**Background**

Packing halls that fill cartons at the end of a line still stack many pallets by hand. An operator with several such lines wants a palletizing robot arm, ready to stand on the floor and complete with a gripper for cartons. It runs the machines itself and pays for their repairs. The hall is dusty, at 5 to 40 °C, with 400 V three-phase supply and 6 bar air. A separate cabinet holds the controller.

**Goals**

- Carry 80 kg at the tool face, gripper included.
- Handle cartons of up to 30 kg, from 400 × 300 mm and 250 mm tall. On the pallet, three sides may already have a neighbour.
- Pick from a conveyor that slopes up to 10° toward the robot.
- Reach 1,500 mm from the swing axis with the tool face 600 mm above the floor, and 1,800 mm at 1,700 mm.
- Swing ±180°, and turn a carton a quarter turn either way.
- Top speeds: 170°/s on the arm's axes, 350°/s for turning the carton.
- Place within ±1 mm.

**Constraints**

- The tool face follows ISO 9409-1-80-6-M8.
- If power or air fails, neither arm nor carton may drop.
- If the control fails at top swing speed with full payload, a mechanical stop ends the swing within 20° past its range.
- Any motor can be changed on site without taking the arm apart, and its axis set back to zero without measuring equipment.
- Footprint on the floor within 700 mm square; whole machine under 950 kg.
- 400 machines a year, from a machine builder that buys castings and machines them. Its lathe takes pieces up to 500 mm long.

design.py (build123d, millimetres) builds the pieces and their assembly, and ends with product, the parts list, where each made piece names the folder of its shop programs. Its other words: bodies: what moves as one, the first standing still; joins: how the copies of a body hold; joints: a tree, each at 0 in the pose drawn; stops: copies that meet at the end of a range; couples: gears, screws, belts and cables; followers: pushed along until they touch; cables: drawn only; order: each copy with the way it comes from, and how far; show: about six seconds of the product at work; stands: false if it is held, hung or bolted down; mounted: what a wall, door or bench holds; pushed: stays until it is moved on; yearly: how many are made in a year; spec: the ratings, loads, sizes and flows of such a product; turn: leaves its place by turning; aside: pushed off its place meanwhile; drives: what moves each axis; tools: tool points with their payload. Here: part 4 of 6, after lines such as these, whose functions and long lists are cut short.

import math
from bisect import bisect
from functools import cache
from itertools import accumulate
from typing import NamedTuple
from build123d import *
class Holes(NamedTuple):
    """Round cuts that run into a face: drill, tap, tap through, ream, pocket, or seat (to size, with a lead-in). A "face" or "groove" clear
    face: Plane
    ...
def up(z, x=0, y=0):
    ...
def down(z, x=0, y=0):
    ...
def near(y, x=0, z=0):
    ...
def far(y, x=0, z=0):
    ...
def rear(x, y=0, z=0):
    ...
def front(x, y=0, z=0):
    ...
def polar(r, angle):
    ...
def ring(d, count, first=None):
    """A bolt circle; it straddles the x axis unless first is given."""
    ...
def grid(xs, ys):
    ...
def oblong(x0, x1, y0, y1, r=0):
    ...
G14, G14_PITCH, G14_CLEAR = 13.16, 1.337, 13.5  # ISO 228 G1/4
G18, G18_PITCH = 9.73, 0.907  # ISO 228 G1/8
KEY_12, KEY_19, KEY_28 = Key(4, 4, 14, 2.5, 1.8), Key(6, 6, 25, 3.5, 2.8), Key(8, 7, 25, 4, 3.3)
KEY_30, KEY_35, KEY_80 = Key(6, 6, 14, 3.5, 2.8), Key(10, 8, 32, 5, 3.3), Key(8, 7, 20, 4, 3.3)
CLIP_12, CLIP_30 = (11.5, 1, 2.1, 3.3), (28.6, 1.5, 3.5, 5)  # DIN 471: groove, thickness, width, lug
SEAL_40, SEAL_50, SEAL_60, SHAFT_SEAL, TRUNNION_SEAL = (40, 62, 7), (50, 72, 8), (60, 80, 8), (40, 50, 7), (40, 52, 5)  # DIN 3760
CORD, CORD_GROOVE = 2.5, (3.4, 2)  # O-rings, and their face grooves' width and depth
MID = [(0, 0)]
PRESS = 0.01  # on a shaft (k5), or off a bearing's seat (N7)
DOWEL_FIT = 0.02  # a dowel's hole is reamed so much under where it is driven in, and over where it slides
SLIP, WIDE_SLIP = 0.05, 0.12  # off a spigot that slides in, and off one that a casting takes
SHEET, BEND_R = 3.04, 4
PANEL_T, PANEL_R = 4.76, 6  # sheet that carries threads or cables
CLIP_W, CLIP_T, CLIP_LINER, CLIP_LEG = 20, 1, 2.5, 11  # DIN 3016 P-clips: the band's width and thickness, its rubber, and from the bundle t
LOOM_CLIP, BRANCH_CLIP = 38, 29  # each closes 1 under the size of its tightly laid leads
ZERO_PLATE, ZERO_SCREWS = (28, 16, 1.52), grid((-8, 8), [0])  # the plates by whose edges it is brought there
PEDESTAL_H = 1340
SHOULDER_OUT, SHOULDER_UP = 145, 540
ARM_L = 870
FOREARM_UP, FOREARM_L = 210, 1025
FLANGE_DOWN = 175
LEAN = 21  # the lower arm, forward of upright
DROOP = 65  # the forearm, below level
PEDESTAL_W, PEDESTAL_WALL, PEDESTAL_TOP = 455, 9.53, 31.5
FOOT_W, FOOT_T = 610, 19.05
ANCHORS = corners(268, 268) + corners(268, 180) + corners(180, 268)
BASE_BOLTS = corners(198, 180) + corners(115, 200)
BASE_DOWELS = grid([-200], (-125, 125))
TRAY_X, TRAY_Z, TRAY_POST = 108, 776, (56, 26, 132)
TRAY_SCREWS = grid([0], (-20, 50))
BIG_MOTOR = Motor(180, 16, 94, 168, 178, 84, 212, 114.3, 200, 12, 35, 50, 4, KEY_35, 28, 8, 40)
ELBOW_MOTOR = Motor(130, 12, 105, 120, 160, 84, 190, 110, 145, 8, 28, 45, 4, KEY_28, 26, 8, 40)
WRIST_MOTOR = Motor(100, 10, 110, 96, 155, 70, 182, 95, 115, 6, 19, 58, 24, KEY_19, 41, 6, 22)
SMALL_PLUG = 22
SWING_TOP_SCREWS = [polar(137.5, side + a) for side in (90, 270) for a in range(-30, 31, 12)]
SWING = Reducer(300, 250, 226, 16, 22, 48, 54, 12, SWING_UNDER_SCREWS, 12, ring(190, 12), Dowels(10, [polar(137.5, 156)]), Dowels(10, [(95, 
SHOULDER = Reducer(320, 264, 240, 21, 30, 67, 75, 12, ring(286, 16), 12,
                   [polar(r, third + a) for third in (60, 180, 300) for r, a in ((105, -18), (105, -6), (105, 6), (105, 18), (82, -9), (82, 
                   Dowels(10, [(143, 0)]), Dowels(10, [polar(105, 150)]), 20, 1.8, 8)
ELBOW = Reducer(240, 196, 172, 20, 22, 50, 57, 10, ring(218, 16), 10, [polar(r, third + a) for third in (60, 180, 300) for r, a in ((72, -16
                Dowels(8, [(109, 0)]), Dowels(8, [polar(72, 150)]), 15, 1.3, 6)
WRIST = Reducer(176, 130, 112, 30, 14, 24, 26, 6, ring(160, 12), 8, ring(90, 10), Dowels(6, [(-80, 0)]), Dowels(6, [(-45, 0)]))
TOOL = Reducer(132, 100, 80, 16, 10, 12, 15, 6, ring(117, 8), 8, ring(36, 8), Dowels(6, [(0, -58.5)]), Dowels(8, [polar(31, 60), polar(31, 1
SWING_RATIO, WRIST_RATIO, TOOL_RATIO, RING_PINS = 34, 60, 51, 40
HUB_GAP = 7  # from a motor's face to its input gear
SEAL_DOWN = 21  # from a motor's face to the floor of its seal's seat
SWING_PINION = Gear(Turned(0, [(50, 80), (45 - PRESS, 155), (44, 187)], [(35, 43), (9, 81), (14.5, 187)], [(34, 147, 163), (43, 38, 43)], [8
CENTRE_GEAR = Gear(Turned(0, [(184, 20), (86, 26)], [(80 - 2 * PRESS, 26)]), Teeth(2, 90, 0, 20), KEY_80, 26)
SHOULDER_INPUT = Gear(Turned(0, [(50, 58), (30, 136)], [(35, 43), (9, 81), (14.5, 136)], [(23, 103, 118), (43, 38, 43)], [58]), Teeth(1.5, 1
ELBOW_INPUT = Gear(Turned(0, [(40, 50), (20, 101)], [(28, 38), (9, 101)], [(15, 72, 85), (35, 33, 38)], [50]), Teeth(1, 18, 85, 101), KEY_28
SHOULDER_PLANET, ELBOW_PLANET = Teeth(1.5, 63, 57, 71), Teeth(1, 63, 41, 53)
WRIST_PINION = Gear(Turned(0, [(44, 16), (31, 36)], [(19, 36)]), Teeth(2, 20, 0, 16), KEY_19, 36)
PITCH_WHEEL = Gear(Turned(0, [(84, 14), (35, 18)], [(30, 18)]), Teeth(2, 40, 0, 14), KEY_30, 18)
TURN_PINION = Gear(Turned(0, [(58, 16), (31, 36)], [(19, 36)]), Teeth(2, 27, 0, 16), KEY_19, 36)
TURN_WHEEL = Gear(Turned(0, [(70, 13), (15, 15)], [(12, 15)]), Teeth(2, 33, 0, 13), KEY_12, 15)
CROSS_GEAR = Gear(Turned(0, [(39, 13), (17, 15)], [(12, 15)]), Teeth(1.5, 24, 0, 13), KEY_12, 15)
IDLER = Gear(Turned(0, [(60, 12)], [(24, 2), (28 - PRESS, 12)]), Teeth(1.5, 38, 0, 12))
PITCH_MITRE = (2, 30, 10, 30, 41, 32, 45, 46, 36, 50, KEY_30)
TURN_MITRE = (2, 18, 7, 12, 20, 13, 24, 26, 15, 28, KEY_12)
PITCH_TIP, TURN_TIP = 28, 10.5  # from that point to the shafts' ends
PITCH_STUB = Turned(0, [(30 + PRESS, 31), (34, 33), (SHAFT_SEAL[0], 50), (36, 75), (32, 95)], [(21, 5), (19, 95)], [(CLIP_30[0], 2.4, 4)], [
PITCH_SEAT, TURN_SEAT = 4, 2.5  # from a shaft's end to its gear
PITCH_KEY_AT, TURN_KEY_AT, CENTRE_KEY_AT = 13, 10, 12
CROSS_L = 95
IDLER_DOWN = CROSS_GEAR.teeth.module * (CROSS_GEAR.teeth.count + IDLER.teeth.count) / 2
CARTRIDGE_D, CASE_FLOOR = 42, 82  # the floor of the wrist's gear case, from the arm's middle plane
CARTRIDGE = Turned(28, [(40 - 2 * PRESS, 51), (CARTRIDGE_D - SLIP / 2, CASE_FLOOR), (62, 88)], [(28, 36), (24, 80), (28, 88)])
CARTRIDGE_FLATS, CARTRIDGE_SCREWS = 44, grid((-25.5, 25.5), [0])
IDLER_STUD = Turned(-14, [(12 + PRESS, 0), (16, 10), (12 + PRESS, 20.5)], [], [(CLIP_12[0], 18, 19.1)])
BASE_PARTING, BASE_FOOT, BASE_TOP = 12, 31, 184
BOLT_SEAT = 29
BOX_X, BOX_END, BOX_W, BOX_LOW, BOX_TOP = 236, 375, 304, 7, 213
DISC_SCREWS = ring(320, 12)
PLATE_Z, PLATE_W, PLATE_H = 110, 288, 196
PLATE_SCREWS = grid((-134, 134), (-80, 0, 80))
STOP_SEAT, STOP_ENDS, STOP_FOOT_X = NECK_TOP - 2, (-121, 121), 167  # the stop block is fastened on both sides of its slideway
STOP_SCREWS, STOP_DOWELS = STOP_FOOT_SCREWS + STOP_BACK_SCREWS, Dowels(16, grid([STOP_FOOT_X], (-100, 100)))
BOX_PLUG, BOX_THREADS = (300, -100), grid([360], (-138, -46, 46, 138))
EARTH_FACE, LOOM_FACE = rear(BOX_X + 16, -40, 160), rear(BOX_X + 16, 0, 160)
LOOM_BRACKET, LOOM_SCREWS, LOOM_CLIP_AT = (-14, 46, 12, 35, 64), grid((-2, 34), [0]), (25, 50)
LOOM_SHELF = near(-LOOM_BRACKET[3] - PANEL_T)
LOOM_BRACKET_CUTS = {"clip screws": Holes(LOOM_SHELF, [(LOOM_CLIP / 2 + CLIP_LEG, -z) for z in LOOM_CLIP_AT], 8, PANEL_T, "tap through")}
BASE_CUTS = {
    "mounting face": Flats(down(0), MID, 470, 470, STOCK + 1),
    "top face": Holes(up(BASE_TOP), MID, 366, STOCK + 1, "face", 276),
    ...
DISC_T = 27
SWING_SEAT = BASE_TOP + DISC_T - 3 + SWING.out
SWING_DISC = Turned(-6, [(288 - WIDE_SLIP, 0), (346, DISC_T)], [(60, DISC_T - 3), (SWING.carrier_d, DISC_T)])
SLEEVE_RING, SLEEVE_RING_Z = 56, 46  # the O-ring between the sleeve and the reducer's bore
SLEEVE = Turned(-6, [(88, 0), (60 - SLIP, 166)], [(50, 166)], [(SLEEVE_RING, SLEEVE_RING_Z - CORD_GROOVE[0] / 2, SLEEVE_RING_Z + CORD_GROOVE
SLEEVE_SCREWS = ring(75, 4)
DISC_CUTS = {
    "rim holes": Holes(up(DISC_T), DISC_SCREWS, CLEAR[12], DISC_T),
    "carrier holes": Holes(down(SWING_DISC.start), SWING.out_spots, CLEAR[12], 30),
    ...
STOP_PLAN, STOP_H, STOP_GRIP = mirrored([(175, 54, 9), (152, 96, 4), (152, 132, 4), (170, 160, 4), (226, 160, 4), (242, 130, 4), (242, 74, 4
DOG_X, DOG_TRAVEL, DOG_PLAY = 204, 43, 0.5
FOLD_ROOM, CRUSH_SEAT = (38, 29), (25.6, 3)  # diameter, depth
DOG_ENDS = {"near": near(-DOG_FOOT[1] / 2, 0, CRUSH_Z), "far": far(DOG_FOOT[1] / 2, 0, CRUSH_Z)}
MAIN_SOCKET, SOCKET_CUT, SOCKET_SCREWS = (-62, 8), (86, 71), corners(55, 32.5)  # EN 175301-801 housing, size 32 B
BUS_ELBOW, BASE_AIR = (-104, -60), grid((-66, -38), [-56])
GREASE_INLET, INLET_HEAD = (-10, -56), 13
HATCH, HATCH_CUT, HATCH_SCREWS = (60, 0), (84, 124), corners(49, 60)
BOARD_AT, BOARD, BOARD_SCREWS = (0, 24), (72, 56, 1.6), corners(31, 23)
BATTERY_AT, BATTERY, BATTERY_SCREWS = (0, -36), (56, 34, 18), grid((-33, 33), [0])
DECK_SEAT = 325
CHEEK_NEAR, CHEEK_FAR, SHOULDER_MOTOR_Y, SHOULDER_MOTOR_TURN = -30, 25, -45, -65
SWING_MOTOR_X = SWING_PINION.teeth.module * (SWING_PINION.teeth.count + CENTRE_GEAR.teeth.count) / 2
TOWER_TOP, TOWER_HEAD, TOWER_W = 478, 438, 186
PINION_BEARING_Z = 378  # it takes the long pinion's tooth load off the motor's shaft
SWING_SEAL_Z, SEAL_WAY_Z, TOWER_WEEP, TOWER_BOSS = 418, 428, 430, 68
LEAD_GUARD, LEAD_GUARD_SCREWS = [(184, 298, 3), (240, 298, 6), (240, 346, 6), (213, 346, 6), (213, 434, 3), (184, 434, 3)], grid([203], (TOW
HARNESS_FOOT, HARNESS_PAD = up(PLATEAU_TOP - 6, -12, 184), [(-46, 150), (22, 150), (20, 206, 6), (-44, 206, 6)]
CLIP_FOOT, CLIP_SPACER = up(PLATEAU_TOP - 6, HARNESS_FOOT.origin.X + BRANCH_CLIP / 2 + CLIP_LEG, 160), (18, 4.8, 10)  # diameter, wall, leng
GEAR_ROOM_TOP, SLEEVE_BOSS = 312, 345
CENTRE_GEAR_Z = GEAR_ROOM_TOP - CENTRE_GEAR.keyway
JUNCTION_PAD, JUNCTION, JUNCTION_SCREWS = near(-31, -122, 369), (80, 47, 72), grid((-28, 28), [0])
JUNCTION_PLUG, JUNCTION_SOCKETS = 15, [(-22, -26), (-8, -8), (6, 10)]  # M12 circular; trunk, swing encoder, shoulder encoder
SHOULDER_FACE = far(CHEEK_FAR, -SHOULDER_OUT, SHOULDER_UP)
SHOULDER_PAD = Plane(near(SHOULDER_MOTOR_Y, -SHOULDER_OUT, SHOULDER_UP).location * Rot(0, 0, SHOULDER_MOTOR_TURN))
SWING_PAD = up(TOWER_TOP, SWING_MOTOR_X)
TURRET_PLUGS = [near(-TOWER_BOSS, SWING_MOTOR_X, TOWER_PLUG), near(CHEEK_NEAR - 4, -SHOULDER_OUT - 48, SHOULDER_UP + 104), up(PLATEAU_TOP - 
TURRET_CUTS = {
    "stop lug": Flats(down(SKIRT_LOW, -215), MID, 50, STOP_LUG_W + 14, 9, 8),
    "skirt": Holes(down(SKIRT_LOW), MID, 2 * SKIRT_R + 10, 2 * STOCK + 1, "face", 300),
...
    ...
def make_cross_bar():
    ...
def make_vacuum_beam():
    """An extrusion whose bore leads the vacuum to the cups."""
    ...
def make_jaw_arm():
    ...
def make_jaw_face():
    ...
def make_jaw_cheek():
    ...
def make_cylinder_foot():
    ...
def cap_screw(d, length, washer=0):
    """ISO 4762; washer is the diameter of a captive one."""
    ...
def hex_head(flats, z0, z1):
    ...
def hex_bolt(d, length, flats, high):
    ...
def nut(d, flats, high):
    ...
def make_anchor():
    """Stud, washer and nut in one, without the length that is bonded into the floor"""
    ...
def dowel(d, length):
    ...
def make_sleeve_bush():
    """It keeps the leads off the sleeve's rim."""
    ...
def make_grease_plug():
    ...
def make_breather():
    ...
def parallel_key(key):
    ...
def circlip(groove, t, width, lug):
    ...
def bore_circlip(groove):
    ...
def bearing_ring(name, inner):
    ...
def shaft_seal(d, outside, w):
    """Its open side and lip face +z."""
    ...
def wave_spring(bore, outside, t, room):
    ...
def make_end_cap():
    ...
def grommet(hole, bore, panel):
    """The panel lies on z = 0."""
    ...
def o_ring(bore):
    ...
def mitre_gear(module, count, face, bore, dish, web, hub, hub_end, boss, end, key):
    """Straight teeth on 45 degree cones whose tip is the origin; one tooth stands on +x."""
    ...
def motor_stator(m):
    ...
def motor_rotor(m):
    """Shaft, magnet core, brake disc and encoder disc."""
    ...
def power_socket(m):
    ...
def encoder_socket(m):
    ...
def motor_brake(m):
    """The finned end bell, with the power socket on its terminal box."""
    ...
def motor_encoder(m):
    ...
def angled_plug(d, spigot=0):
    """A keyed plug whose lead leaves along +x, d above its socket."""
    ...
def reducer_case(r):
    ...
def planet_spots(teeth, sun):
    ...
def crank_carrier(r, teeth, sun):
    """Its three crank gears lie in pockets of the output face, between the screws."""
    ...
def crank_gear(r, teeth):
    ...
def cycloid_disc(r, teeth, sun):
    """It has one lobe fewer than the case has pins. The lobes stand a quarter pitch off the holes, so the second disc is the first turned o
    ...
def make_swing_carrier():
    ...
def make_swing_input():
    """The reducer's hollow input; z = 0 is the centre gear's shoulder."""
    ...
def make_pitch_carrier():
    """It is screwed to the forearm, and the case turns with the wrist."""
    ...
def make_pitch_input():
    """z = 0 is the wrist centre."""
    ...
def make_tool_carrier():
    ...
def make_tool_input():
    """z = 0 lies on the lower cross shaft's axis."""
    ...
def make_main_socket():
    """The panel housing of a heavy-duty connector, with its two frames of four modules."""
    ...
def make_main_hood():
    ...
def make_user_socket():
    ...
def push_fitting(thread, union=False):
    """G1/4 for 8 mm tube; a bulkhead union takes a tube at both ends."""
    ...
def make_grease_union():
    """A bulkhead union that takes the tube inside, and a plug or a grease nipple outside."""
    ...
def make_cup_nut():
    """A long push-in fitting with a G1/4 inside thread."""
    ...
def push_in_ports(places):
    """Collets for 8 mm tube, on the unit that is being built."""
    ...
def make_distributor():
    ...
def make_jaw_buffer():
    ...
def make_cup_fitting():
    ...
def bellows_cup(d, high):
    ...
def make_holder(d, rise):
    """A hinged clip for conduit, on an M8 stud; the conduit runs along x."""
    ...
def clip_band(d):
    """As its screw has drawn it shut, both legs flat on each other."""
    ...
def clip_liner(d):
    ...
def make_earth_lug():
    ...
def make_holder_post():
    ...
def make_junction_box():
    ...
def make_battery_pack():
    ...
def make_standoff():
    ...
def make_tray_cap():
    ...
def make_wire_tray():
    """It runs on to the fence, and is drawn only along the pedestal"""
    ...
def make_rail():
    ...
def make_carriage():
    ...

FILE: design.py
def make_cylinder_body():
    """ISO 6432, 25 x 50; z = 0 is the shoulder of its nose."""
    with BuildPart() as body:
        add([rod(22, 0, 22), rod(30, -17, 0), rod(26.5, -97, -17), rod(30, -114, -97)])
        add([rod(25, -97, -17), rod(10 + SLIP, -17, 22)], mode=Mode.SUBTRACT)
        machine(CYLINDER_PORTS._replace(d=15, kind="face"), CYLINDER_PORTS)
    return body.part


def make_flow_control():
    """A banjo whose needle throttles the air that leaves the cylinder; its tube leaves along +x."""
    reach, _, high = THROTTLE_OUTLET
    with BuildPart() as valve:
        add([rod(G18, -5, 0), rod(14, 0, 17), hex_head(12, 17, 21), rod(8, 21, 30), rod(11, 0, reach, rear(0, 0, high))])
        add([rod(4, -5, high + 3), rod(3, 0, reach, rear(0, 0, high)), rod(6.2, 8, reach, rear(0, 0, high))], mode=Mode.SUBTRACT)
    return valve.part


def make_cylinder_rod():
    with BuildPart() as piston:
        add([rod(25 - SLIP, -97, -17 - JAW_STROKE), rod(10, -17 - JAW_STROKE, ROD_END)])
    return piston.part

def make_ejector():
    """It hangs from z = 0."""
    w, length, h = EJECTOR
    with BuildPart() as ejector:
        extrude(outline(oblong(-w / 2, w / 2, -h, -20, 10), Plane.XZ), length / 2, both=True)
        extrude(outline(oblong(-25, 25, -10, length / 2 - 3, 4)), -22)
        extrude(outline(oblong(-20, 20, -42, -28, 6), near(-length / 2)), -8, mode=Mode.SUBTRACT)
        add([rod(9, -8, -2, near(-length / 2, x, -35)) for x in (-7, 7)])
        for y in EJECTOR_COILS:
            extrude(outline(oblong(-7.5, 7.5, -10, 10, 2), rear(w / 2 - 4, y, -35)), 28)
        push_in_ports([face.location for face in EJECTOR_PORTS])
        machine(Holes(up(0, 0, EJECTOR_SCREW_Y - EJECTOR_AT[1]), UNIT_SCREWS, 5, 11))
    return ejector.part


def make_valve_block():
    """The jaw's valve on its sub-base; it hangs from z = 0."""
    length, w, h = VALVE
    with BuildPart() as block:
        extrude(outline(oblong(-30, 30, -w / 2, w / 2, 2)), -14)
        extrude(outline(oblong(-length / 2, length / 2, -9, 9, 2), up(-14)), -h)
        machine(Holes(up(0), UNIT_SCREWS, 5, 11))
    return block.part


def make_beam_cap():
    with BuildPart() as cap:
        with BuildSketch():
            RectangleRounded(BEAM_W, BEAM_W, BEAM_R)
        extrude(amount=14)
        fillet(cap.faces().sort_by(Axis.Z)[-1].edges(), 4)
        add(rod(BEAM_BORE + 4 * PRESS, -12, 0))
    return cap.part


# ---------------------------------------------------------------- places

FLIP = Rot(180, 0, 0)
BASE = Pos(0, 0, PEDESTAL_H)
SHOULDER_AXIS = BASE * Pos(-SHOULDER_OUT, 0, SHOULDER_UP) * Rot(0, -LEAN, 0)
ARM = SHOULDER_AXIS * Plane.ZX.location
HOUSING = SHOULDER_AXIS * Pos(0, 0, ARM_L) * Rot(0, LEAN - DROOP, 0)
FOREARM = HOUSING * Pos(-FOREARM_L, 0, FOREARM_UP)
HAND = FOREARM * Rot(0, DROOP, 0)
GRIP = HAND * Pos(0, 0, -FLANGE_DOWN)


def at(frame, face, lift=0):
    return frame * face.location * Pos(0, 0, lift)


def meshed(shaft, count, mate, mate_count):
    """The shaft's frame, turned until its gear's teeth lie in the gaps of its mate's."""
    a, b = Plane(mate), Plane(shaft)
    apart = (b.origin - a.origin) - a.z_dir * (b.origin - a.origin).dot(a.z_dir)
    to_b, to_a = (apart, -apart) if abs(a.z_dir.dot(b.z_dir)) > 0.5 else (b.z_dir, a.z_dir)
    bearing = lambda plane, way: math.degrees(math.atan2(way.dot(plane.y_dir), way.dot(plane.x_dir)))
    sense = math.copysign(1, a.z_dir.cross(to_b).dot(b.z_dir.cross(to_a)))
    return shaft * Rot(0, 0, (bearing(b, to_a) - (sense * bearing(a, to_b) * mate_count + 180) / count) % (360 / count))


def crank_train(r, case, carrier, motor, teeth, sun):
    """The frames of a reducer's cranks, its two discs and its motor's rotor, which follow from how the case stands to the carrier."""
    pin = (carrier.inverse() * case * Pos(1, 0)).position
    turn = RING_PINS * math.degrees(math.atan2(pin.Y, pin.X)) - 90
    cranks = [place * Rot(0, 0, turn) for place in on(carrier, planet_spots(teeth, sun))]
    discs = [carrier * Pos(*polar(r.throw, turn)), carrier * Pos(*polar(-r.throw, turn), 2 * r.disc) * FLIP]
    return cranks, discs, meshed(motor, sun.teeth.count, cranks[0], teeth.count)


WALLS = [Rot(0, 0, 90 * k) * near(PEDESTAL_WALL - PEDESTAL_W / 2, 0, FOOT_T).location for k in range(4)]
TRAY = near(-PEDESTAL_W / 2, TRAY_X, TRAY_Z).location
PANEL = at(BASE, rear(BOX_END, 0, PLATE_Z))
PANEL_OUT = PANEL * Pos(0, 0, PANEL_T)
HATCH_COVER = PANEL_OUT * Pos(*HATCH)
BOARD_SEAT = HATCH_COVER * Pos(*BOARD_AT) * FLIP
STOP = at(BASE, up(STOP_SEAT))
DOG = STOP * Pos(DOG_X, 0)
CRUSH_TUBES = [at(DOG, face, -FOLD_ROOM[1] - CRUSH_SEAT[1]) for face in DOG_ENDS.values()]
DISC = at(BASE, up(BASE_TOP))
SLEEVE_MOUTHS = [at(DISC, up(SWING_DISC.start + SLEEVE.outside[-1][1])), at(DISC, down(SWING_DISC.start + SLEEVE.start))]
GREASE_UNION, GREASE_FITTING = PANEL_OUT * Pos(*GREASE_INLET), at(DISC, DISC_CUTS["grease port"].face)

SWING_REDUCER, SWING_MOTOR, SWING_INPUT = at(BASE, down(SWING_SEAT)), at(BASE, SWING_PAD), at(BASE, up(CENTRE_GEAR_Z))
SWING_ROTOR = meshed(SWING_MOTOR, SWING_PINION.teeth.count, SWING_INPUT, CENTRE_GEAR.teeth.count)
SHOULDER_CASE, SHOULDER_CARRIER, SHOULDER_MOTOR = at(BASE, SHOULDER_FACE), at(ARM, up(CHEEK_FAR)), at(BASE, SHOULDER_PAD)
SHOULDER_CRANKS, SHOULDER_DISCS, SHOULDER_ROTOR = crank_train(SHOULDER, SHOULDER_CASE, SHOULDER_CARRIER, SHOULDER_MOTOR, SHOULDER_PLANET, SHOULDER_INPUT)
ELBOW_CASE, ELBOW_CARRIER, ELBOW_DRIVE = at(HOUSING, ELBOW_FACE), at(ARM, up(ELBOW_SEAT, ARM_L)), at(HOUSING, ELBOW_PAD)
ELBOW_CRANKS, ELBOW_DISCS, ELBOW_ROTOR = crank_train(ELBOW, ELBOW_CASE, ELBOW_CARRIER, ELBOW_DRIVE, ELBOW_PLANET, ELBOW_INPUT)
ON_SHAFT = Pos(0, 0, -HUB_GAP) * FLIP

# The wrist's two trains; each shaft's z runs away from its mitre gear's tip
PITCH_INPUT = at(FOREARM, far(0))
PITCH_SHAFT = TURN_SHAFT = meshed(at(FOREARM, rear(0)), PITCH_MITRE[1], PITCH_INPUT, PITCH_MITRE[1])
CARTRIDGES = on(at(HAND, near(0)), CROSS_AXES)
UPPER_SHAFT = meshed(CARTRIDGES[0], TURN_MITRE[1], TURN_SHAFT, TURN_MITRE[1])
IDLER_AXIS = at(HAND, near(-CASE_FLOOR, 0, -IDLER_DOWN))
IDLER_WHEEL = meshed(IDLER_AXIS, IDLER.teeth.count, UPPER_SHAFT, CROSS_GEAR.teeth.count)
LOWER_SHAFT = meshed(CARTRIDGES[1], CROSS_GEAR.teeth.count, IDLER_WHEEL, IDLER.teeth.count)
TOOL_INPUT = meshed(at(HAND, down(-2 * IDLER_DOWN)), TURN_MITRE[1], LOWER_SHAFT, TURN_MITRE[1])
MOTOR_PLATE = at(HOUSING, CASE_FACE)
WRIST_DRIVES = on(MOTOR_PLATE, WRIST_MOTORS, MOTOR_PLATE_T)
REAR_STAGES = [(WRIST_PINION.teeth.count, PITCH_WHEEL.teeth.count), (TURN_PINION.teeth.count, TURN_WHEEL.teeth.count)]
WRIST_ROTORS = [meshed(motor, pinion, PITCH_SHAFT, wheel) for motor, (pinion, wheel) in zip(WRIST_DRIVES, REAR_STAGES)]
# Swing, shoulder, elbow, pitch and tool turn: the motor, its place, and how its two plugs are turned
MOTORS = [(BIG_MOTOR, SWING_MOTOR, 0, -90), (BIG_MOTOR, SHOULDER_MOTOR, 90, 90), (ELBOW_MOTOR, ELBOW_DRIVE, 90, 90), *((WRIST_MOTOR, place, 155, 180) for place in WRIST_DRIVES)]
POWER_PLUGS = [at(place, power_socket(m)) * Rot(0, 0, turn) for m, place, turn, _ in MOTORS]
ENCODER_PLUGS = [at(place, encoder_socket(m)) * Rot(0, 0, turn) for m, place, _, turn in MOTORS]
JUNCTION_PLUGS = [place * Rot(0, 0, 10) for place in on(at(BASE, JUNCTION_PAD), JUNCTION_SOCKETS, JUNCTION[1])]
PINION_END = WRIST_MOTOR.shoulder + WRIST_PINION.keyway


def both_ends(shaft, tip, length):
    """Frames on a shaft's two ends, each looking inward."""
    return [shaft * Pos(0, 0, tip), shaft * Pos(0, 0, tip + length) * FLIP]


PITCH_ENDS, TURN_ENDS = both_ends(PITCH_SHAFT, PITCH_TIP, PITCH_SHAFT_L), both_ends(TURN_SHAFT, TURN_TIP, TURN_SHAFT_L)
CROSS_ENDS = both_ends(UPPER_SHAFT, TURN_TIP, CROSS_L) + both_ends(LOWER_SHAFT, TURN_TIP, CROSS_L)
LARGE_ENDS = PITCH_ENDS + [PITCH_INPUT * Pos(0, 0, PITCH_TIP)]
SMALL_ENDS = TURN_ENDS + CROSS_ENDS + [TOOL_INPUT * Pos(0, 0, TURN_TIP)]
ADAPTER_AT = at(FOREARM, rear(ROOT_X))
PITCH_CASE, PITCH_CARRIER, TOOL_REDUCER = at(HAND, far(RING_OUT)), at(FOREARM, far(RING_OUT)), at(HAND, down(WRIST_SEAT))
FLANGE = TOOL_REDUCER * Pos(0, 0, TOOL.out)
COVER = at(HAND, near(CASE_OUT))
USER = at(HOUSING, NEAR_PAD)
USER_FACE = at(USER, rear(USER_PLATE[1]))
HANGER = at(HOUSING, FAR_PAD) * Rot(0, 0, DROOP)
HARNESS_HOLDERS = [at(BASE, HARNESS_FOOT) * Rot(0, 0, 90), *on(ARM, ARM_CLAMPS, ARM_CLAMP_Z),
                   at(HANGER, BRACKET_CUTS["clamp thread"].face) * Rot(0, 0, 180), at(HOUSING, ELBOW_CUTS["harness thread"].face) * Rot(0, 0, -15)]
# The swing loom's clips: two round all its leads in the base; on the turret one round the ten that enter the harness, and one behind the tower round the other three
LOOM_HANGER = at(BASE, LOOM_FACE)
LOOM_CLIPS = [at(LOOM_HANGER, LOOM_SHELF) * Pos(0, -z) * Rot(0, 0, -90) for z in LOOM_CLIP_AT]
BRANCH_SCREWS = [at(BASE, CLIP_FOOT, CLIP_SPACER[2]) * Rot(0, 0, -90), at(BASE, TURRET_CUTS["harness thread"].face)]
BRANCH_CLIPS = [screw * Pos(0, -BRANCH_CLIP / 2 - CLIP_LEG) for screw in BRANCH_SCREWS]
GUARD_AT = at(BASE, TURRET_CUTS["guard screws"].face)
ZERO_PLATES = {"turret": [at(BASE, TURRET_CUTS["zero plate screws"].face)], "lower arm": [at(ARM, face) for face in ARM_PLATES], "forearm": [at(HOUSING, face) for face in ELBOW_PLATES]}
GRIP_HOLDER = GRIP * Pos(HOLDER_X, 0, HOLDER_POST) * Rot(0, 0, HOLDER_TURN)
CONDUIT_HOLDERS = on(FOREARM, FOREARM_LUGS, LUG_TOP) + [at(ADAPTER_AT, ADAPTER_LUG) * Rot(0, 0, -90), GRIP_HOLDER]

RAILS = on(GRIP, grid([RAIL_X], (-RAIL_Y, RAIL_Y)))
JAW_ARMS = on(GRIP, grid([0], (-RAIL_Y, RAIL_Y)), CARRIAGE[2])
BEAMS = on(GRIP, grid([0], (-BEAM_Y, BEAM_Y)), BEAM_TOP - BEAM_W / 2)
TOP_CUPS = on(GRIP, [(x, y) for y in (-BEAM_Y, BEAM_Y) for x in CUP_X], BEAM_TOP - BEAM_W)
JAW_CUPS = [place * FLIP for place in on(at(GRIP, rear(JAW_NOSE_X)), SIDE_CUPS)]
CYLINDER = GRIP * Plane((CYLINDER_X, 0, CYLINDER_Z), (0, 0, 1), (-1, 0, 0)).location
THROTTLES = [port * Rot(0, 0, turn) for port, turn in zip(on(at(CYLINDER, CYLINDER_PORTS.face), CYLINDER_PORTS.spots), (90, 180))]
BEAM_PORTS = on(GRIP, grid([BEAM_PORT], (-BEAM_Y, BEAM_Y)), BEAM_TOP)
EJECTOR_BODY, VALVE_BODY = on(GRIP, (EJECTOR_AT, VALVE_AT), -GRIP_T)
DISTRIBUTOR_AT, JAW_BUFFER_SEAT = at(GRIP, DISTRIBUTOR_FACE), at(GRIP, rear(JAW_NOSE_X, *JAW_BUFFER_AT[0]))
UNIONS = on(PANEL, BASE_AIR) + on(USER_FACE, USER_AIR)


def each(frames, spots=MID, lift=0):
    return [place for frame in frames for place in on(frame, spots, lift)]


def motor_screws(frames, m):
    return each(frames, ring(m.circle, 4), m.plate)


BLUE, DEEP_BLUE, BLACK, STEEL, ZINC = "#1768cf paint", "#124aa8 paint", "#17181a paint", "blackened steel", "zinc steel"

# ISO 4762 screws: thread, length, finish, body, places. Those of the reducers and the stop block are class 12.9. All but the earth and battery screws take thread locker, which isn't drawn
SCREWS = {
    "Tray screw": (8, 35, ZINC, "base", on(TRAY, TRAY_SCREWS, TRAY_POST[1])),
    "Connector plate screw": (6, 16, ZINC, "base", on(PANEL_OUT, PLATE_SCREWS)),
    "Socket screw": (5, 10, ZINC, "base", on(PANEL_OUT * Pos(*MAIN_SOCKET), SOCKET_SCREWS, 4)),
    "Battery cover screw": (4, 8, ZINC, "base", on(HATCH_COVER, HATCH_SCREWS, SHEET)),
    "Standoff screw": (3, 8, ZINC, "base", on(HATCH_COVER * Pos(*BOARD_AT), BOARD_SCREWS, SHEET)),
    "Board screw": (3, 6, ZINC, "base", on(BOARD_SEAT, BOARD_SCREWS, STANDOFF_L + BOARD[2])),
    "Pack screw": (3, 8, ZINC, "base", on(HATCH_COVER * Pos(*BATTERY_AT), BATTERY_SCREWS, SHEET)),
    "Earth screw": (6, 12, ZINC, "base", on(at(BASE, EARTH_FACE), MID, 1)),
    "Loom bracket screw": (6, 16, ZINC, "base", on(LOOM_HANGER, LOOM_SCREWS, PANEL_T)),
    "Loom clip screw": (8, 10, ZINC, "base", on(at(LOOM_HANGER, LOOM_SHELF), LOOM_BRACKET_CUTS["clip screws"].spots, 2 * CLIP_T)),
    "Harness clip screw": (8, 25, ZINC, "turret", on(BRANCH_SCREWS[0], MID, 2 * CLIP_T)),
    "Tower clip screw": (8, 12, STEEL, "turret", on(BRANCH_SCREWS[1], MID, 2 * CLIP_T)),
    "Stop block screw": (10, 60, STEEL, "base", on(STOP, STOP_SCREWS, STOP_GRIP)),
    "Swing disc screw": (12, 45, BLUE, "base", on(DISC, DISC_SCREWS, DISC_T)),
    "Swing carrier screw": (12, 50, STEEL, "base", on(at(DISC, down(SWING_DISC.start)), SWING.out_spots)),
    "Sleeve screw": (5, 16, STEEL, "base", on(at(DISC, down(SWING_DISC.start + SLEEVE.start)), SLEEVE_SCREWS)),
    "Swing case screw": (12, 80, BLUE, "turret", on(BASE, SWING_TOP_SCREWS, DECK_SEAT)),
    "Swing flange screw": (12, 40, STEEL, "turret", on(SWING_REDUCER, SWING.spots, SWING.flange)),
    "Guard screw": (5, 10, STEEL, "turret", on(GUARD_AT, LEAD_GUARD_SCREWS, SHEET)),
    "Swing motor screw": (12, 35, ZINC, "turret", motor_screws([SWING_MOTOR], BIG_MOTOR)),
    "Swing pinion screw": (8, 55, STEEL, "swing rotor", on(SWING_ROTOR * ON_SHAFT, MID, SWING_PINION.blank.inside[1][1])),
    "Junction box screw": (8, 16, ZINC, "turret", on(at(BASE, JUNCTION_PAD), JUNCTION_SCREWS, 6)),
    "Shoulder case screw": (12, 50, BLUE, "turret", on(SHOULDER_CASE, SHOULDER.spots, SHOULDER.flange)),
    "Shoulder motor screw": (12, 35, ZINC, "turret", motor_screws([SHOULDER_MOTOR], BIG_MOTOR)),
    "Shoulder gear screw": (8, 55, STEEL, "shoulder rotor", on(SHOULDER_ROTOR * ON_SHAFT, MID, SHOULDER_INPUT.blank.inside[1][1])),
    "Shoulder carrier screw": (12, 45, BLUE, "lower arm", on(at(ARM, ARM_PLUGS[0]), SHOULDER.out_spots)),
    "Elbow carrier screw": (10, 45, BLUE, "lower arm", on(at(ARM, ARM_PLUGS[1]), ELBOW.out_spots)),
    "Elbow case screw": (10, 45, STEEL, "forearm", on(ELBOW_CASE, ELBOW.spots, ELBOW.flange)),
    "Elbow motor screw": (8, 25, STEEL, "forearm", motor_screws([ELBOW_DRIVE], ELBOW_MOTOR)),
    "Elbow gear screw": (8, 80, STEEL, "elbow rotor", on(ELBOW_ROTOR * ON_SHAFT, MID, ELBOW_INPUT.teeth.end)),
    "Adapter screw": (8, 30, BLUE, "forearm", on(at(HOUSING, NOSE_FACE), ADAPTER_SCREWS, ADAPTER_FLANGE)),
    "Forearm screw": (8, 35, BLUE, "forearm", on(at(FOREARM, front(ROOT_X)), ROOT_SCREWS, ROOT_T)),
    "Motor plate screw": (6, 30, STEEL, "forearm", on(MOTOR_PLATE, MOTOR_PLATE_SCREWS, MOTOR_PLATE_T)),
    "Wrist motor screw": (6, 20, STEEL, "forearm", motor_screws(WRIST_DRIVES, WRIST_MOTOR)),
    "User plate screw": (8, 16, ZINC, "forearm", on(USER, SIDE_SCREWS, PANEL_T)),
    "Bracket screw": (8, 16, ZINC, "forearm", on(at(HOUSING, FAR_PAD), SIDE_SCREWS, PANEL_T)),
    "Pitch carrier screw": (8, 70, STEEL, "forearm", on(PITCH_CARRIER, WRIST.out_spots, WRIST.out - 8)),
    "Pitch case screw": (6, 40, BLUE, "wrist", on(PITCH_CASE, WRIST.spots, PITCH_COVER.outside[0][1])),
    "Cartridge screw": (4, 16, STEEL, "wrist", each(CARTRIDGES, CARTRIDGE_SCREWS, CARTRIDGE.outside[-1][1])),
    "Gear cover screw": (5, 16, BLUE, "wrist", on(COVER, COVER_SCREWS, COVER_SEAT)),
    "Tool case screw": (6, 20, BLUE, "wrist", on(TOOL_REDUCER, TOOL.spots, TOOL.flange)),
    "Tool flange screw": (8, 20, STEEL, "tool", on(FLANGE, TOOL.out_spots, FLANGE_WEB)),
    "Gripper screw": (8, 25, ZINC, "tool", on(GRIP * FLIP, TOOL_SCREWS, GRIP_T)),
    "Rail screw": (3, 12, STEEL, "tool", each(RAILS, RAIL_SCREWS, RAIL_H - RAIL_SINK)),
    "Post screw": (6, 70, ZINC, "tool", on(GRIP, GRIP_CUTS["post screws"].spots)),
    "Foot screw": (4, 16, ZINC, "tool", on(GRIP, CYLINDER_SCREWS)),
    "Unit screw": (5, 20, ZINC, "tool", on(GRIP, GRIP_CUTS["unit screws"].spots)),
    "Beam screw": (6, 25, ZINC, "tool", on(GRIP, grid(POST_X, (-BEAM_Y, BEAM_Y)), BEAM_TOP + CROSS_BAR[1])),
    "Carriage screw": (3, 20, STEEL, "jaw", each(JAW_ARMS, ARM_CARRIAGE_HOLES, ARM_SCREW_SEAT)),
    "Jaw screw": (6, 16, ZINC, "jaw", each([arm * FLIP for arm in JAW_ARMS], grid(JAW_SCREWS, [0]), SHEET)),
    "Distributor screw": (4, 12, ZINC, "jaw", on(DISTRIBUTOR_AT * FLIP, DISTRIBUTOR_SCREWS, SHEET)),
    "Buffer screw": (8, 12, ZINC, "jaw", on(JAW_BUFFER_SEAT * FLIP, MID, SHEET)),
    **{f"{name} plate screw": (3, 6, ZINC, body, each(ZERO_PLATES[body], ZERO_SCREWS, ZERO_PLATE[2])) for name, body in (("Turret", "turret"), ("Arm", "lower arm"), ("Elbow", "forearm"))},
}
# Dowels: body, the piece that they are driven into, its frame, their holes
DOWELS = {
    "Stop dowel": ("base", "Base-1", BASE, BASE_CUTS["stop dowels"]),
    "Swing disc dowel": ("base", "Base-1", BASE, BASE_CUTS["disc dowel"]),
    "Swing carrier dowel": ("base", "Swing disc-1", DISC, DISC_CUTS["carrier dowel"]),
    "Swing case dowel": ("turret", "Turret-1", BASE, TURRET_CUTS["swing dowel"]),
    "Shoulder case dowel": ("turret", "Turret-1", BASE, TURRET_CUTS["shoulder dowel"]),
    "Shoulder carrier dowel": ("lower arm", "Lower arm-1", ARM, ARM_CUTS["shoulder dowel"]),
    "Elbow carrier dowel": ("lower arm", "Lower arm-1", ARM, ARM_CUTS["elbow dowel"]),
    "Elbow case dowel": ("forearm", "Elbow housing-1", HOUSING, ELBOW_CUTS["reducer dowel"]),
    "Adapter dowel": ("forearm", "Elbow housing-1", HOUSING, ELBOW_CUTS["nose dowel"]),
    "Forearm dowel": ("forearm", "Forearm adapter-1", ADAPTER_AT, ADAPTER_CUTS["root dowel"]),
    "Pitch carrier dowel": ("forearm", "Forearm-1", FOREARM, FOREARM_CUTS["reducer dowel"]),
    "Pitch case dowel": ("wrist", "Wrist body-1", HAND, WRIST_CUTS["pitch dowel"]),
    "Tool case dowel": ("wrist", "Wrist body-1", HAND, WRIST_CUTS["tool dowel"]),
    "Tool flange dowel": ("tool", "Tool flange-1", FLANGE, FLANGE_CUTS["carrier dowels"]),
}
# O-rings: bore, body, place. Liquid sealant closes the motor plate, the wrist motors' flanges, the pitch carrier's spigot, the cartridges and the gear cover,
# and the carriers' faces round their screws; it isn't drawn
SQUEEZE = CORD_GROOVE[1] / 2
O_RINGS = {
    "Sleeve O-ring": (SLEEVE_RING, "base", DISC * Pos(0, 0, SWING_DISC.start + SLEEVE_RING_Z)),
    "Swing O-ring": (SWING.case_d + 1, "turret", SWING_REDUCER * Pos(0, 0, SQUEEZE)),
    "Shoulder case O-ring": (SHOULDER.case_d + 1, "turret", SHOULDER_CASE * Pos(0, 0, SQUEEZE)),
    "Shoulder output O-ring": (SHOULDER.carrier_d - 10, "lower arm", SHOULDER_CARRIER * Pos(0, 0, SHOULDER.out - SQUEEZE)),
    "Elbow output O-ring": (ELBOW.carrier_d - 10, "lower arm", ELBOW_CARRIER * Pos(0, 0, ELBOW.out - SQUEEZE)),
    "Elbow case O-ring": (ELBOW.case_d + 1, "forearm", ELBOW_CASE * Pos(0, 0, SQUEEZE)),
    "Pitch O-ring": (WRIST.case_d + 1, "wrist", PITCH_CASE * Pos(0, 0, SQUEEZE)),
    "Tool O-ring": (TOOL.case_d + 1, "wrist", TOOL_REDUCER * Pos(0, 0, SQUEEZE)),
}
# Each of the eight grease rooms has an inlet and an outlet: body, place
GREASE_PLUGS = [(body, at(frame, face, -1)) for body, frame, faces in (
    ("turret", BASE, TURRET_PLUGS), ("lower arm", ARM, ARM_PLUGS), ("forearm", HOUSING, [ELBOW_PLUG]), ("forearm", MOTOR_PLATE, MOTOR_PLATE_PLUGS),
    ("forearm", FOREARM, HEAD_PLUGS), ("wrist", HAND, CASE_PLUGS + MITRE_PLUGS), ("base", GREASE_UNION, [up(INLET_HEAD)])) for face in faces]
# The 16006 and 6808 are open and run in their room's grease. A gear room is filled with its outlet open, and left a tenth empty
BEARING_PLACES = {
    "6816": on(BASE, MID, GEAR_ROOM_TOP),
    "6909": on(BASE, [(SWING_MOTOR_X, 0)], PINION_BEARING_Z),
    "16006": each(PITCH_ENDS, MID, FRONT_BEARING_X - PITCH_TIP),
    "6801": each(TURN_ENDS, MID, PITCH_TIP - TURN_TIP),
    "6808": [at(FOREARM, far(TRUNNION_Y))],
    "6001": each(CROSS_ENDS, MID, CARTRIDGE.start - TURN_TIP) + on(IDLER_AXIS, MID, IDLER_STUD.outside[1][1]),
}


def copies(piece, places):
    return [place * piece for place in places]


def screws(name):
    d, length, _, _, places = SCREWS[name]
    return copies(cap_screw(d, length), places)


def dowels(name):
    _, _, frame, holes = DOWELS[name]
    d = holes.d + DOWEL_FIT
    return copies(dowel(d, 2 * d), on(at(frame, holes.face), holes.spots))


def sealed(name):
    bore, _, place = O_RINGS[name]
    return place * o_ring(bore)

def motor_key(rotor, m):
    return at(rotor, key_seat(m.key, m.shaft_d, -m.key_at)) * parallel_key(m.key)


if __name__ == "__main__":
    assembly = Compound(children=[
        Location() * make_pedestal_foot(),  # Pedestal foot-1
        WALLS[0] * make_pedestal_front_wall(),  # Pedestal front wall-1
        *copies(make_pedestal_wall(), WALLS[1:]),  # Pedestal wall
        Pos(0, 0, PEDESTAL_H - PEDESTAL_TOP) * make_pedestal_top(),  # Pedestal top-1
        *copies(make_anchor(), on(up(FOOT_T), ANCHORS)),  # Floor anchor
        *copies(make_tray_cap(), [TRAY, TRAY * Rot(0, 0, 180)]),  # Tray cap
        TRAY * make_wire_tray(),  # Wire tray-1

        BASE * make_base(),  # Base-1
        *copies(dowel(12, 40), on(BASE, BASE_DOWELS)),  # Base dowel
        *copies(tube(37, 8, 3), on(BASE, BASE_BOLTS, BOLT_SEAT)),  # Base washer
        *copies(hex_bolt(20, 60, 30, 12.5), on(BASE, BASE_BOLTS, BOLT_SEAT + 3)),  # Base bolt
        at(BASE, up(BOX_TOP - 1, *BOX_PLUG)) * make_breather(),  # Breather-1
        STOP * make_stop_block(),  # Stop block-1
        DOG * make_swing_dog(),  # Swing dog-1
        *copies(make_crush_tube(), CRUSH_TUBES),  # Crush tube
        at(BASE, EARTH_FACE) * make_earth_lug(),  # Earth lug-1
        PANEL * make_connector_plate(),  # Connector plate-1
        PANEL_OUT * Pos(*MAIN_SOCKET) * make_main_socket(),  # Main socket-1
        PANEL_OUT * Pos(*MAIN_SOCKET) * make_main_hood(),  # Main hood-1
        PANEL_OUT * Pos(*BUS_ELBOW) * Rot(0, 0, -90) * angled_plug(42, 20),  # Fieldbus elbow-1
        *copies(nut(20, 24, 4), [PANEL * Pos(*BUS_ELBOW) * FLIP, USER_FACE * Pos(*USER_SOCKET) * FLIP]),  # Gland nut
        *copies(push_fitting(FITTING_L, True), each(UNIONS, MID, PANEL_T)),  # Air union
        *copies(nut(G14, 17, 4), [place * FLIP for place in UNIONS + on(PANEL, [GREASE_INLET])]),  # Union nut
        HATCH_COVER * make_battery_cover(),  # Battery cover-1
        *copies(make_standoff(), on(BOARD_SEAT, BOARD_SCREWS)),  # Standoff
        BOARD_SEAT * Pos(0, 0, STANDOFF_L) * make_battery_board(),  # Battery board-1
        HATCH_COVER * Pos(*BATTERY_AT) * FLIP * make_battery_pack(),  # Battery pack-1

        DISC * make_swing_disc(),  # Swing disc-1
        DISC * Pos(0, 0, SWING_DISC.start) * make_cable_sleeve(),  # Cable sleeve-1
        *copies(make_sleeve_bush(), SLEEVE_MOUTHS),  # Sleeve bush
        GREASE_FITTING * push_fitting(7),  # Grease fitting-1
        GREASE_UNION * make_grease_union(),  # Grease union-1
        LOOM_HANGER * make_loom_bracket(),  # Loom bracket-1
        *copies(clip_band(LOOM_CLIP), LOOM_CLIPS),  # Loom clip band
        *copies(clip_liner(LOOM_CLIP), LOOM_CLIPS),  # Loom clip liner
        *copies(clip_band(BRANCH_CLIP), BRANCH_CLIPS),  # Branch clip band
        *copies(clip_liner(BRANCH_CLIP), BRANCH_CLIPS),  # Branch clip liner
        at(BASE, CLIP_FOOT) * tube(*CLIP_SPACER),  # Clip spacer-1
        SWING_REDUCER * reducer_case(SWING),  # Swing reducer case-1
        SWING_REDUCER * make_swing_carrier(),  # Swing reducer carrier-1
        SWING_INPUT * make_swing_input(),  # Swing reducer input-1
        at(SWING_INPUT, key_seat(KEY_80, 80, CENTRE_KEY_AT)) * parallel_key(KEY_80),  # Centre gear key-1
        SWING_INPUT * make_centre_gear(),  # Centre gear-1
        *copies(bearing_ring("6816", True), BEARING_PLACES["6816"]),  # Centre bearing inner
        *copies(bearing_ring("6816", False), BEARING_PLACES["6816"]),  # Centre bearing outer
        at(BASE, TURRET_CUTS["sleeve passage"].face) * shaft_seal(*SEAL_60),  # Sleeve seal-1
        BASE * make_turret(),  # Turret-1
        *copies(shaft_seal(*SEAL_50), [motor * Pos(0, 0, SEAL_50[2] - deep) * FLIP for motor, deep in ((SWING_MOTOR, TOWER_TOP - SWING_SEAL_Z), (SHOULDER_MOTOR, SEAL_DOWN))]),  # Motor seal
        *copies(bearing_ring("6909", True), BEARING_PLACES["6909"]),  # Pinion bearing inner
        *copies(bearing_ring("6909", False), BEARING_PLACES["6909"]),  # Pinion bearing outer
        SWING_MOTOR * motor_stator(BIG_MOTOR),  # Swing stator-1
        SWING_ROTOR * motor_rotor(BIG_MOTOR),  # Swing rotor-1
        SWING_MOTOR * motor_brake(BIG_MOTOR),  # Swing brake-1
        SWING_MOTOR * motor_encoder(BIG_MOTOR),  # Swing encoder-1
        *[motor_key(rotor, BIG_MOTOR) for rotor in (SWING_ROTOR, SHOULDER_ROTOR)],  # Motor key
        SWING_ROTOR * ON_SHAFT * make_swing_pinion(),  # Swing pinion-1
        at(BASE, JUNCTION_PAD) * make_junction_box(),  # Junction box-1
        *copies(angled_plug(JUNCTION_PLUG, JUNCTION_PLUG - 6), JUNCTION_PLUGS),  # Junction plug
        GUARD_AT * make_lead_guard(),  # Lead guard-1
        *copies(make_zero_plate(), sum(ZERO_PLATES.values(), [])),  # Zero plate

        SHOULDER_CASE * reducer_case(SHOULDER),  # Shoulder reducer case-1
        SHOULDER_CARRIER * crank_carrier(SHOULDER, SHOULDER_PLANET, SHOULDER_INPUT),  # Shoulder reducer carrier-1
        *copies(crank_gear(SHOULDER, SHOULDER_PLANET), SHOULDER_CRANKS),  # Shoulder crank gear
        *copies(cycloid_disc(SHOULDER, SHOULDER_PLANET, SHOULDER_INPUT), SHOULDER_DISCS),  # Shoulder cycloid disc
        SHOULDER_MOTOR * motor_stator(BIG_MOTOR),  # Shoulder stator-1
        SHOULDER_ROTOR * motor_rotor(BIG_MOTOR),  # Shoulder rotor-1
        SHOULDER_MOTOR * motor_brake(BIG_MOTOR),  # Shoulder brake-1
        SHOULDER_MOTOR * motor_encoder(BIG_MOTOR),  # Shoulder encoder-1
        SHOULDER_ROTOR * ON_SHAFT * make_shoulder_input_gear(),  # Shoulder input gear-1
        ARM * make_lower_arm(),  # Lower arm-1

        ELBOW_CASE * reducer_case(ELBOW),  # Elbow reducer case-1
        ELBOW_CARRIER * crank_carrier(ELBOW, ELBOW_PLANET, ELBOW_INPUT),  # Elbow reducer carrier-1
        *copies(crank_gear(ELBOW, ELBOW_PLANET), ELBOW_CRANKS),  # Elbow crank gear
        *copies(cycloid_disc(ELBOW, ELBOW_PLANET, ELBOW_INPUT), ELBOW_DISCS),  # Elbow cycloid disc
        HOUSING * make_elbow_housing(),  # Elbow housing-1
        at(HOUSING, ELBOW_CUTS["elbow gear passage"].face, SEAL_40[2]) * FLIP * shaft_seal(*SEAL_40),  # Elbow seal-1
        ELBOW_DRIVE * motor_stator(ELBOW_MOTOR),  # Elbow stator-1
        ELBOW_ROTOR * motor_rotor(ELBOW_MOTOR),  # Elbow rotor-1
        ELBOW_DRIVE * motor_brake(ELBOW_MOTOR),  # Elbow brake-1
        ELBOW_DRIVE * motor_encoder(ELBOW_MOTOR),  # Elbow encoder-1
        motor_key(ELBOW_ROTOR, ELBOW_MOTOR),  # Elbow key-1
        ELBOW_ROTOR * ON_SHAFT * make_elbow_input_gear(),  # Elbow input gear-1
        MOTOR_PLATE * make_motor_plate(),  # Motor plate-1
        *copies(dowel(6, 20), on(MOTOR_PLATE, MOTOR_PLATE_DOWELS)),  # Motor plate dowel
        *copies(motor_stator(WRIST_MOTOR), WRIST_DRIVES),  # Wrist stator
        *copies(motor_rotor(WRIST_MOTOR), WRIST_ROTORS),  # Wrist rotor
        *copies(motor_brake(WRIST_MOTOR), WRIST_DRIVES),  # Wrist brake
        *copies(motor_encoder(WRIST_MOTOR), WRIST_DRIVES),  # Wrist encoder
        *[motor_key(rotor, WRIST_MOTOR) for rotor in WRIST_ROTORS],  # Pinion key
        WRIST_ROTORS[0] * Pos(0, 0, -PINION_END) * make_wrist_pinion(),  # Wrist pinion-1
        WRIST_ROTORS[1] * Pos(0, 0, -WRIST_MOTOR.shoulder) * FLIP * make_turn_pinion(),  # Turn pinion-1
        *copies(cap_screw(6, 16, 26), [rotor * Pos(0, 0, -PINION_END) * FLIP for rotor in WRIST_ROTORS]),  # Pinion screw
        USER * make_user_plate(),  # User plate-1
        USER_FACE * Pos(*USER_SOCKET, PANEL_T) * make_user_socket(),  # User socket-1
        HANGER * make_harness_bracket(),  # Harness bracket-1
        *copies(make_holder(HARNESS_D, HARNESS_RISE), HARNESS_HOLDERS),  # Harness holder
        HARNESS_HOLDERS[3] * Pos(0, 0, -PANEL_T) * FLIP * nut(8, 13, 4),  # Holder nut-1
        *copies(angled_plug(BIG_MOTOR.plug), POWER_PLUGS[:3]),  # Power plug
        *copies(angled_plug(SMALL_PLUG), POWER_PLUGS[3:]),  # Wrist power plug
        *copies(angled_plug(SMALL_PLUG), ENCODER_PLUGS),  # Signal plug
        *copies(make_grease_plug(), [place for _, place in GREASE_PLUGS]),  # Grease plug

        ADAPTER_AT * make_forearm_adapter(),  # Forearm adapter-1
        FOREARM * make_forearm(),  # Forearm-1
        *copies(make_holder(CONDUIT_D, HOLDER_RISE), CONDUIT_HOLDERS),  # Conduit holder
        at(FOREARM, front(END_CAP[2])) * make_end_cap(),  # End cap-1
        PITCH_ENDS[0] * Pos(0, 0, PITCH_COLLAR) * make_pitch_tube(),  # Pitch tube-1
        *copies(make_pitch_stub(), PITCH_ENDS),  # Pitch stub
        TURN_ENDS[0] * Pos(0, 0, TURN_COLLAR) * make_turn_tube(),  # Turn tube-1
        *copies(make_turn_stub(), TURN_ENDS),  # Turn stub
        *copies(bearing_ring("16006", True), BEARING_PLACES["16006"]),  # Pitch bearing inner
        *copies(bearing_ring("16006", False), BEARING_PLACES["16006"]),  # Pitch bearing outer
        at(HOUSING, ELBOW_CUTS["shaft seal seat"].face) * wave_spring(*WAVE_SPRING, SPRING_ROOM),  # Wave spring-1
        at(PITCH_ENDS[1], down(PITCH_STUB.inside[0][1])) * wave_spring(*TURN_SPRING, TURN_SPRING_ROOM),  # Small wave spring-1
        *copies(shaft_seal(*SHAFT_SEAL), [at(FOREARM, FOREARM_CUTS["shaft passage"].face), at(HOUSING, ELBOW_CUTS["shaft passage"].face)]),  # Shaft seal
        at(FOREARM, front(FRONT_BEARING_X)) * bore_circlip(FOREARM_CUTS["shaft circlip groove"]),  # Pitch bearing circlip-1
        *copies(bearing_ring("6801", True), BEARING_PLACES["6801"]),  # Turn bearing inner
        *copies(bearing_ring("6801", False), BEARING_PLACES["6801"]),  # Turn bearing outer
        PITCH_ENDS[1] * Pos(0, 0, PITCH_SEAT) * make_pitch_wheel(),  # Pitch wheel-1
        TURN_ENDS[1] * Pos(0, 0, TURN_SEAT) * make_turn_wheel(),  # Turn wheel-1
        *copies(mitre_gear(*PITCH_MITRE), [PITCH_SHAFT, PITCH_INPUT]),  # Pitch mitre gear
        *copies(mitre_gear(*TURN_MITRE), [TURN_SHAFT, UPPER_SHAFT, LOWER_SHAFT, TOOL_INPUT]),  # Turn mitre gear
        *copies(parallel_key(KEY_30), [at(end, key_seat(KEY_30, 30, PITCH_KEY_AT)) for end in LARGE_ENDS]),  # Large key
        *copies(parallel_key(KEY_12), [at(end, key_seat(KEY_12, 12, TURN_KEY_AT)) for end in SMALL_ENDS]),  # Small key
        *copies(circlip(*CLIP_30), each(LARGE_ENDS, MID, PITCH_SEAT - CLIP_30[1])),  # Large circlip
        *copies(circlip(*CLIP_12), each(SMALL_ENDS, MID, TURN_SEAT - CLIP_12[1]) + on(IDLER_AXIS, MID, IDLER_STUD.grooves[0][1])),  # Small circlip

        HAND * make_wrist_body(),  # Wrist body-1
        PITCH_CASE * reducer_case(WRIST),  # Pitch reducer case-1
        PITCH_CARRIER * make_pitch_carrier(),  # Pitch reducer carrier-1
        PITCH_INPUT * make_pitch_input(),  # Pitch reducer input-1
        PITCH_CASE * make_pitch_cover(),  # Pitch cover-1
        *copies(bearing_ring("6808", True), BEARING_PLACES["6808"]),  # Trunnion bearing inner
        *copies(bearing_ring("6808", False), BEARING_PLACES["6808"]),  # Trunnion bearing outer
        at(FOREARM, near(TRUNNION_Y)) * bore_circlip(FOREARM_CUTS["trunnion circlip groove"]),  # Trunnion circlip-1
        at(FOREARM, far(HEAD_NEAR)) * shaft_seal(*TRUNNION_SEAL),  # Trunnion seal-1
        *copies(make_bearing_cartridge(), CARTRIDGES),  # Bearing cartridge
        *copies(make_cross_shaft(), CROSS_ENDS[::2]),  # Cross shaft
        *copies(bearing_ring("6001", True), BEARING_PLACES["6001"]),  # Cross bearing inner
        *copies(bearing_ring("6001", False), BEARING_PLACES["6001"]),  # Cross bearing outer
        *copies(make_cross_gear(), each(CROSS_ENDS[1::2], MID, TURN_SEAT)),  # Cross gear
        IDLER_AXIS * make_idler_stud(),  # Idler stud-1
        IDLER_WHEEL * Pos(0, 0, 8) * make_idler_gear(),  # Idler gear-1
        COVER * make_gear_cover(),  # Gear cover-1
        TOOL_REDUCER * reducer_case(TOOL),  # Tool reducer case-1
        TOOL_REDUCER * make_tool_carrier(),  # Tool reducer carrier-1
        TOOL_INPUT * make_tool_input(),  # Tool reducer input-1
        FLANGE * make_tool_flange(),  # Tool flange-1

        GRIP * make_gripper_plate(),  # Gripper plate-1
        GRIP * Pos(HOLDER_X, 0) * make_holder_post(),  # Holder post-1
        *copies(grommet(*LEAD_GROMMET), on(GRIP, LEAD_HOLES, -GRIP_T)),  # Lead grommet
        at(GRIP, JAW_TUBE_HOLE) * grommet(*TUBE_GROMMET),  # Tube grommet-1
        *copies(dowel(8, 16), on(GRIP, TOOL_DOWEL)),  # Tool dowel
        *copies(make_gripper_post(), on(GRIP, GRIP_CUTS["post screws"].spots, -GRIP_T - POST_H)),  # Gripper post
        *copies(make_cross_bar(), on(GRIP, grid(POST_X, [0]), BEAM_TOP)),  # Cross bar
        *copies(make_vacuum_beam(), BEAMS),  # Vacuum beam
        *copies(make_beam_cap(), [at(beam, end) for beam in BEAMS for end in (front(BEAM_ENDS[0]), rear(BEAM_ENDS[1]))]),  # Beam cap
        *copies(push_fitting(7), BEAM_PORTS),  # Beam fitting
        *copies(make_cup_fitting(), TOP_CUPS),  # Top cup fitting
        *copies(bellows_cup(*TOP_CUP), TOP_CUPS),  # Top cup
        EJECTOR_BODY * make_ejector(),  # Ejector-1
        VALVE_BODY * make_valve_block(),  # Valve block-1
        GRIP * Pos(CYLINDER_X, 0, -GRIP_T) * make_cylinder_foot(),  # Cylinder foot-1
        CYLINDER * make_cylinder_body(),  # Cylinder body-1
        CYLINDER * make_cylinder_rod(),  # Cylinder rod-1
        *copies(make_flow_control(), THROTTLES),  # Flow control
        CYLINDER * Pos(0, 0, PANEL_T) * nut(22, 32, 8),  # Cylinder nut-1
        *copies(nut(10, 17, 5), [CYLINDER * Pos(0, 0, CYLINDER_X - JAW_X) * FLIP, CYLINDER * Pos(0, 0, CYLINDER_X - JAW_X + SHEET)]),  # Rod nut
        *copies(make_rail(), RAILS),  # Rail
        *copies(make_carriage(), on(GRIP, [(x, y) for y in (-RAIL_Y, RAIL_Y) for x in CARRIAGE_X])),  # Carriage
        *copies(make_jaw_arm(), JAW_ARMS),  # Jaw arm
        GRIP * make_jaw_face(),  # Jaw face-1
        *copies(make_jaw_cheek(), [at(GRIP, near(y)) for y in (-JAW_W / 2, JAW_W / 2 + SHEET)]),  # Jaw cheek
        *copies(make_cup_fitting(), JAW_CUPS),  # Side cup fitting
        *copies(bellows_cup(*SIDE_CUP), JAW_CUPS),  # Side cup
        *copies(make_cup_nut(), each(JAW_CUPS, MID, SHEET)),  # Cup nut
        DISTRIBUTOR_AT * make_distributor(),  # Distributor-1
        JAW_BUFFER_SEAT * make_jaw_buffer(),  # Jaw buffer-1

        sealed("Sleeve O-ring"),  # Sleeve O-ring-1
        sealed("Swing O-ring"),  # Swing O-ring-1
        sealed("Shoulder case O-ring"),  # Shoulder case O-ring-1
        sealed("Shoulder output O-ring"),  # Shoulder output O-ring-1
        sealed("Elbow output O-ring"),  # Elbow output O-ring-1
        sealed("Elbow case O-ring"),  # Elbow case O-ring-1
        sealed("Pitch O-ring"),  # Pitch O-ring-1
        sealed("Tool O-ring"),  # Tool O-ring-1
        *screws("Tray screw"),  # Tray screw
        *screws("Connector plate screw"),  # Connector plate screw
        *screws("Socket screw"),  # Socket screw
        *screws("Battery cover screw"),  # Battery cover screw
        *screws("Standoff screw"),  # Standoff screw
        *screws("Board screw"),  # Board screw
        *screws("Pack screw"),  # Pack screw
        *screws("Earth screw"),  # Earth screw
        *screws("Loom bracket screw"),  # Loom bracket screw
        *screws("Loom clip screw"),  # Loom clip screw
        *screws("Harness clip screw"),  # Harness clip screw
        *screws("Tower clip screw"),  # Tower clip screw
        *screws("Stop block screw"),  # Stop block screw
        *screws("Swing disc screw"),  # Swing disc screw
        *screws("Swing carrier screw"),  # Swing carrier screw
        *screws("Sleeve screw"),  # Sleeve screw
        *screws("Swing case screw"),  # Swing case screw
        *screws("Swing flange screw"),  # Swing flange screw
        *screws("Guard screw"),  # Guard screw
        *screws("Swing motor screw"),  # Swing motor screw
        *screws("Swing pinion screw"),  # Swing pinion screw
        *screws("Junction box screw"),  # Junction box screw
        *screws("Shoulder case screw"),  # Shoulder case screw
        *screws("Shoulder motor screw"),  # Shoulder motor screw
        *screws("Shoulder gear screw"),  # Shoulder gear screw
        *screws("Shoulder carrier screw"),  # Shoulder carrier screw
        *screws("Elbow carrier screw"),  # Elbow carrier screw
        *screws("Elbow case screw"),  # Elbow case screw
        *screws("Elbow motor screw"),  # Elbow motor screw
        *screws("Elbow gear screw"),  # Elbow gear screw
        *screws("Adapter screw"),  # Adapter screw
        *screws("Forearm screw"),  # Forearm screw
        *screws("Motor plate screw"),  # Motor plate screw
        *screws("Wrist motor screw"),  # Wrist motor screw
        *screws("User plate screw"),  # User plate screw
        *screws("Bracket screw"),  # Bracket screw
        *screws("Pitch carrier screw"),  # Pitch carrier screw
        *screws("Pitch case screw"),  # Pitch case screw
        *screws("Cartridge screw"),  # Cartridge screw
        *screws("Gear cover screw"),  # Gear cover screw
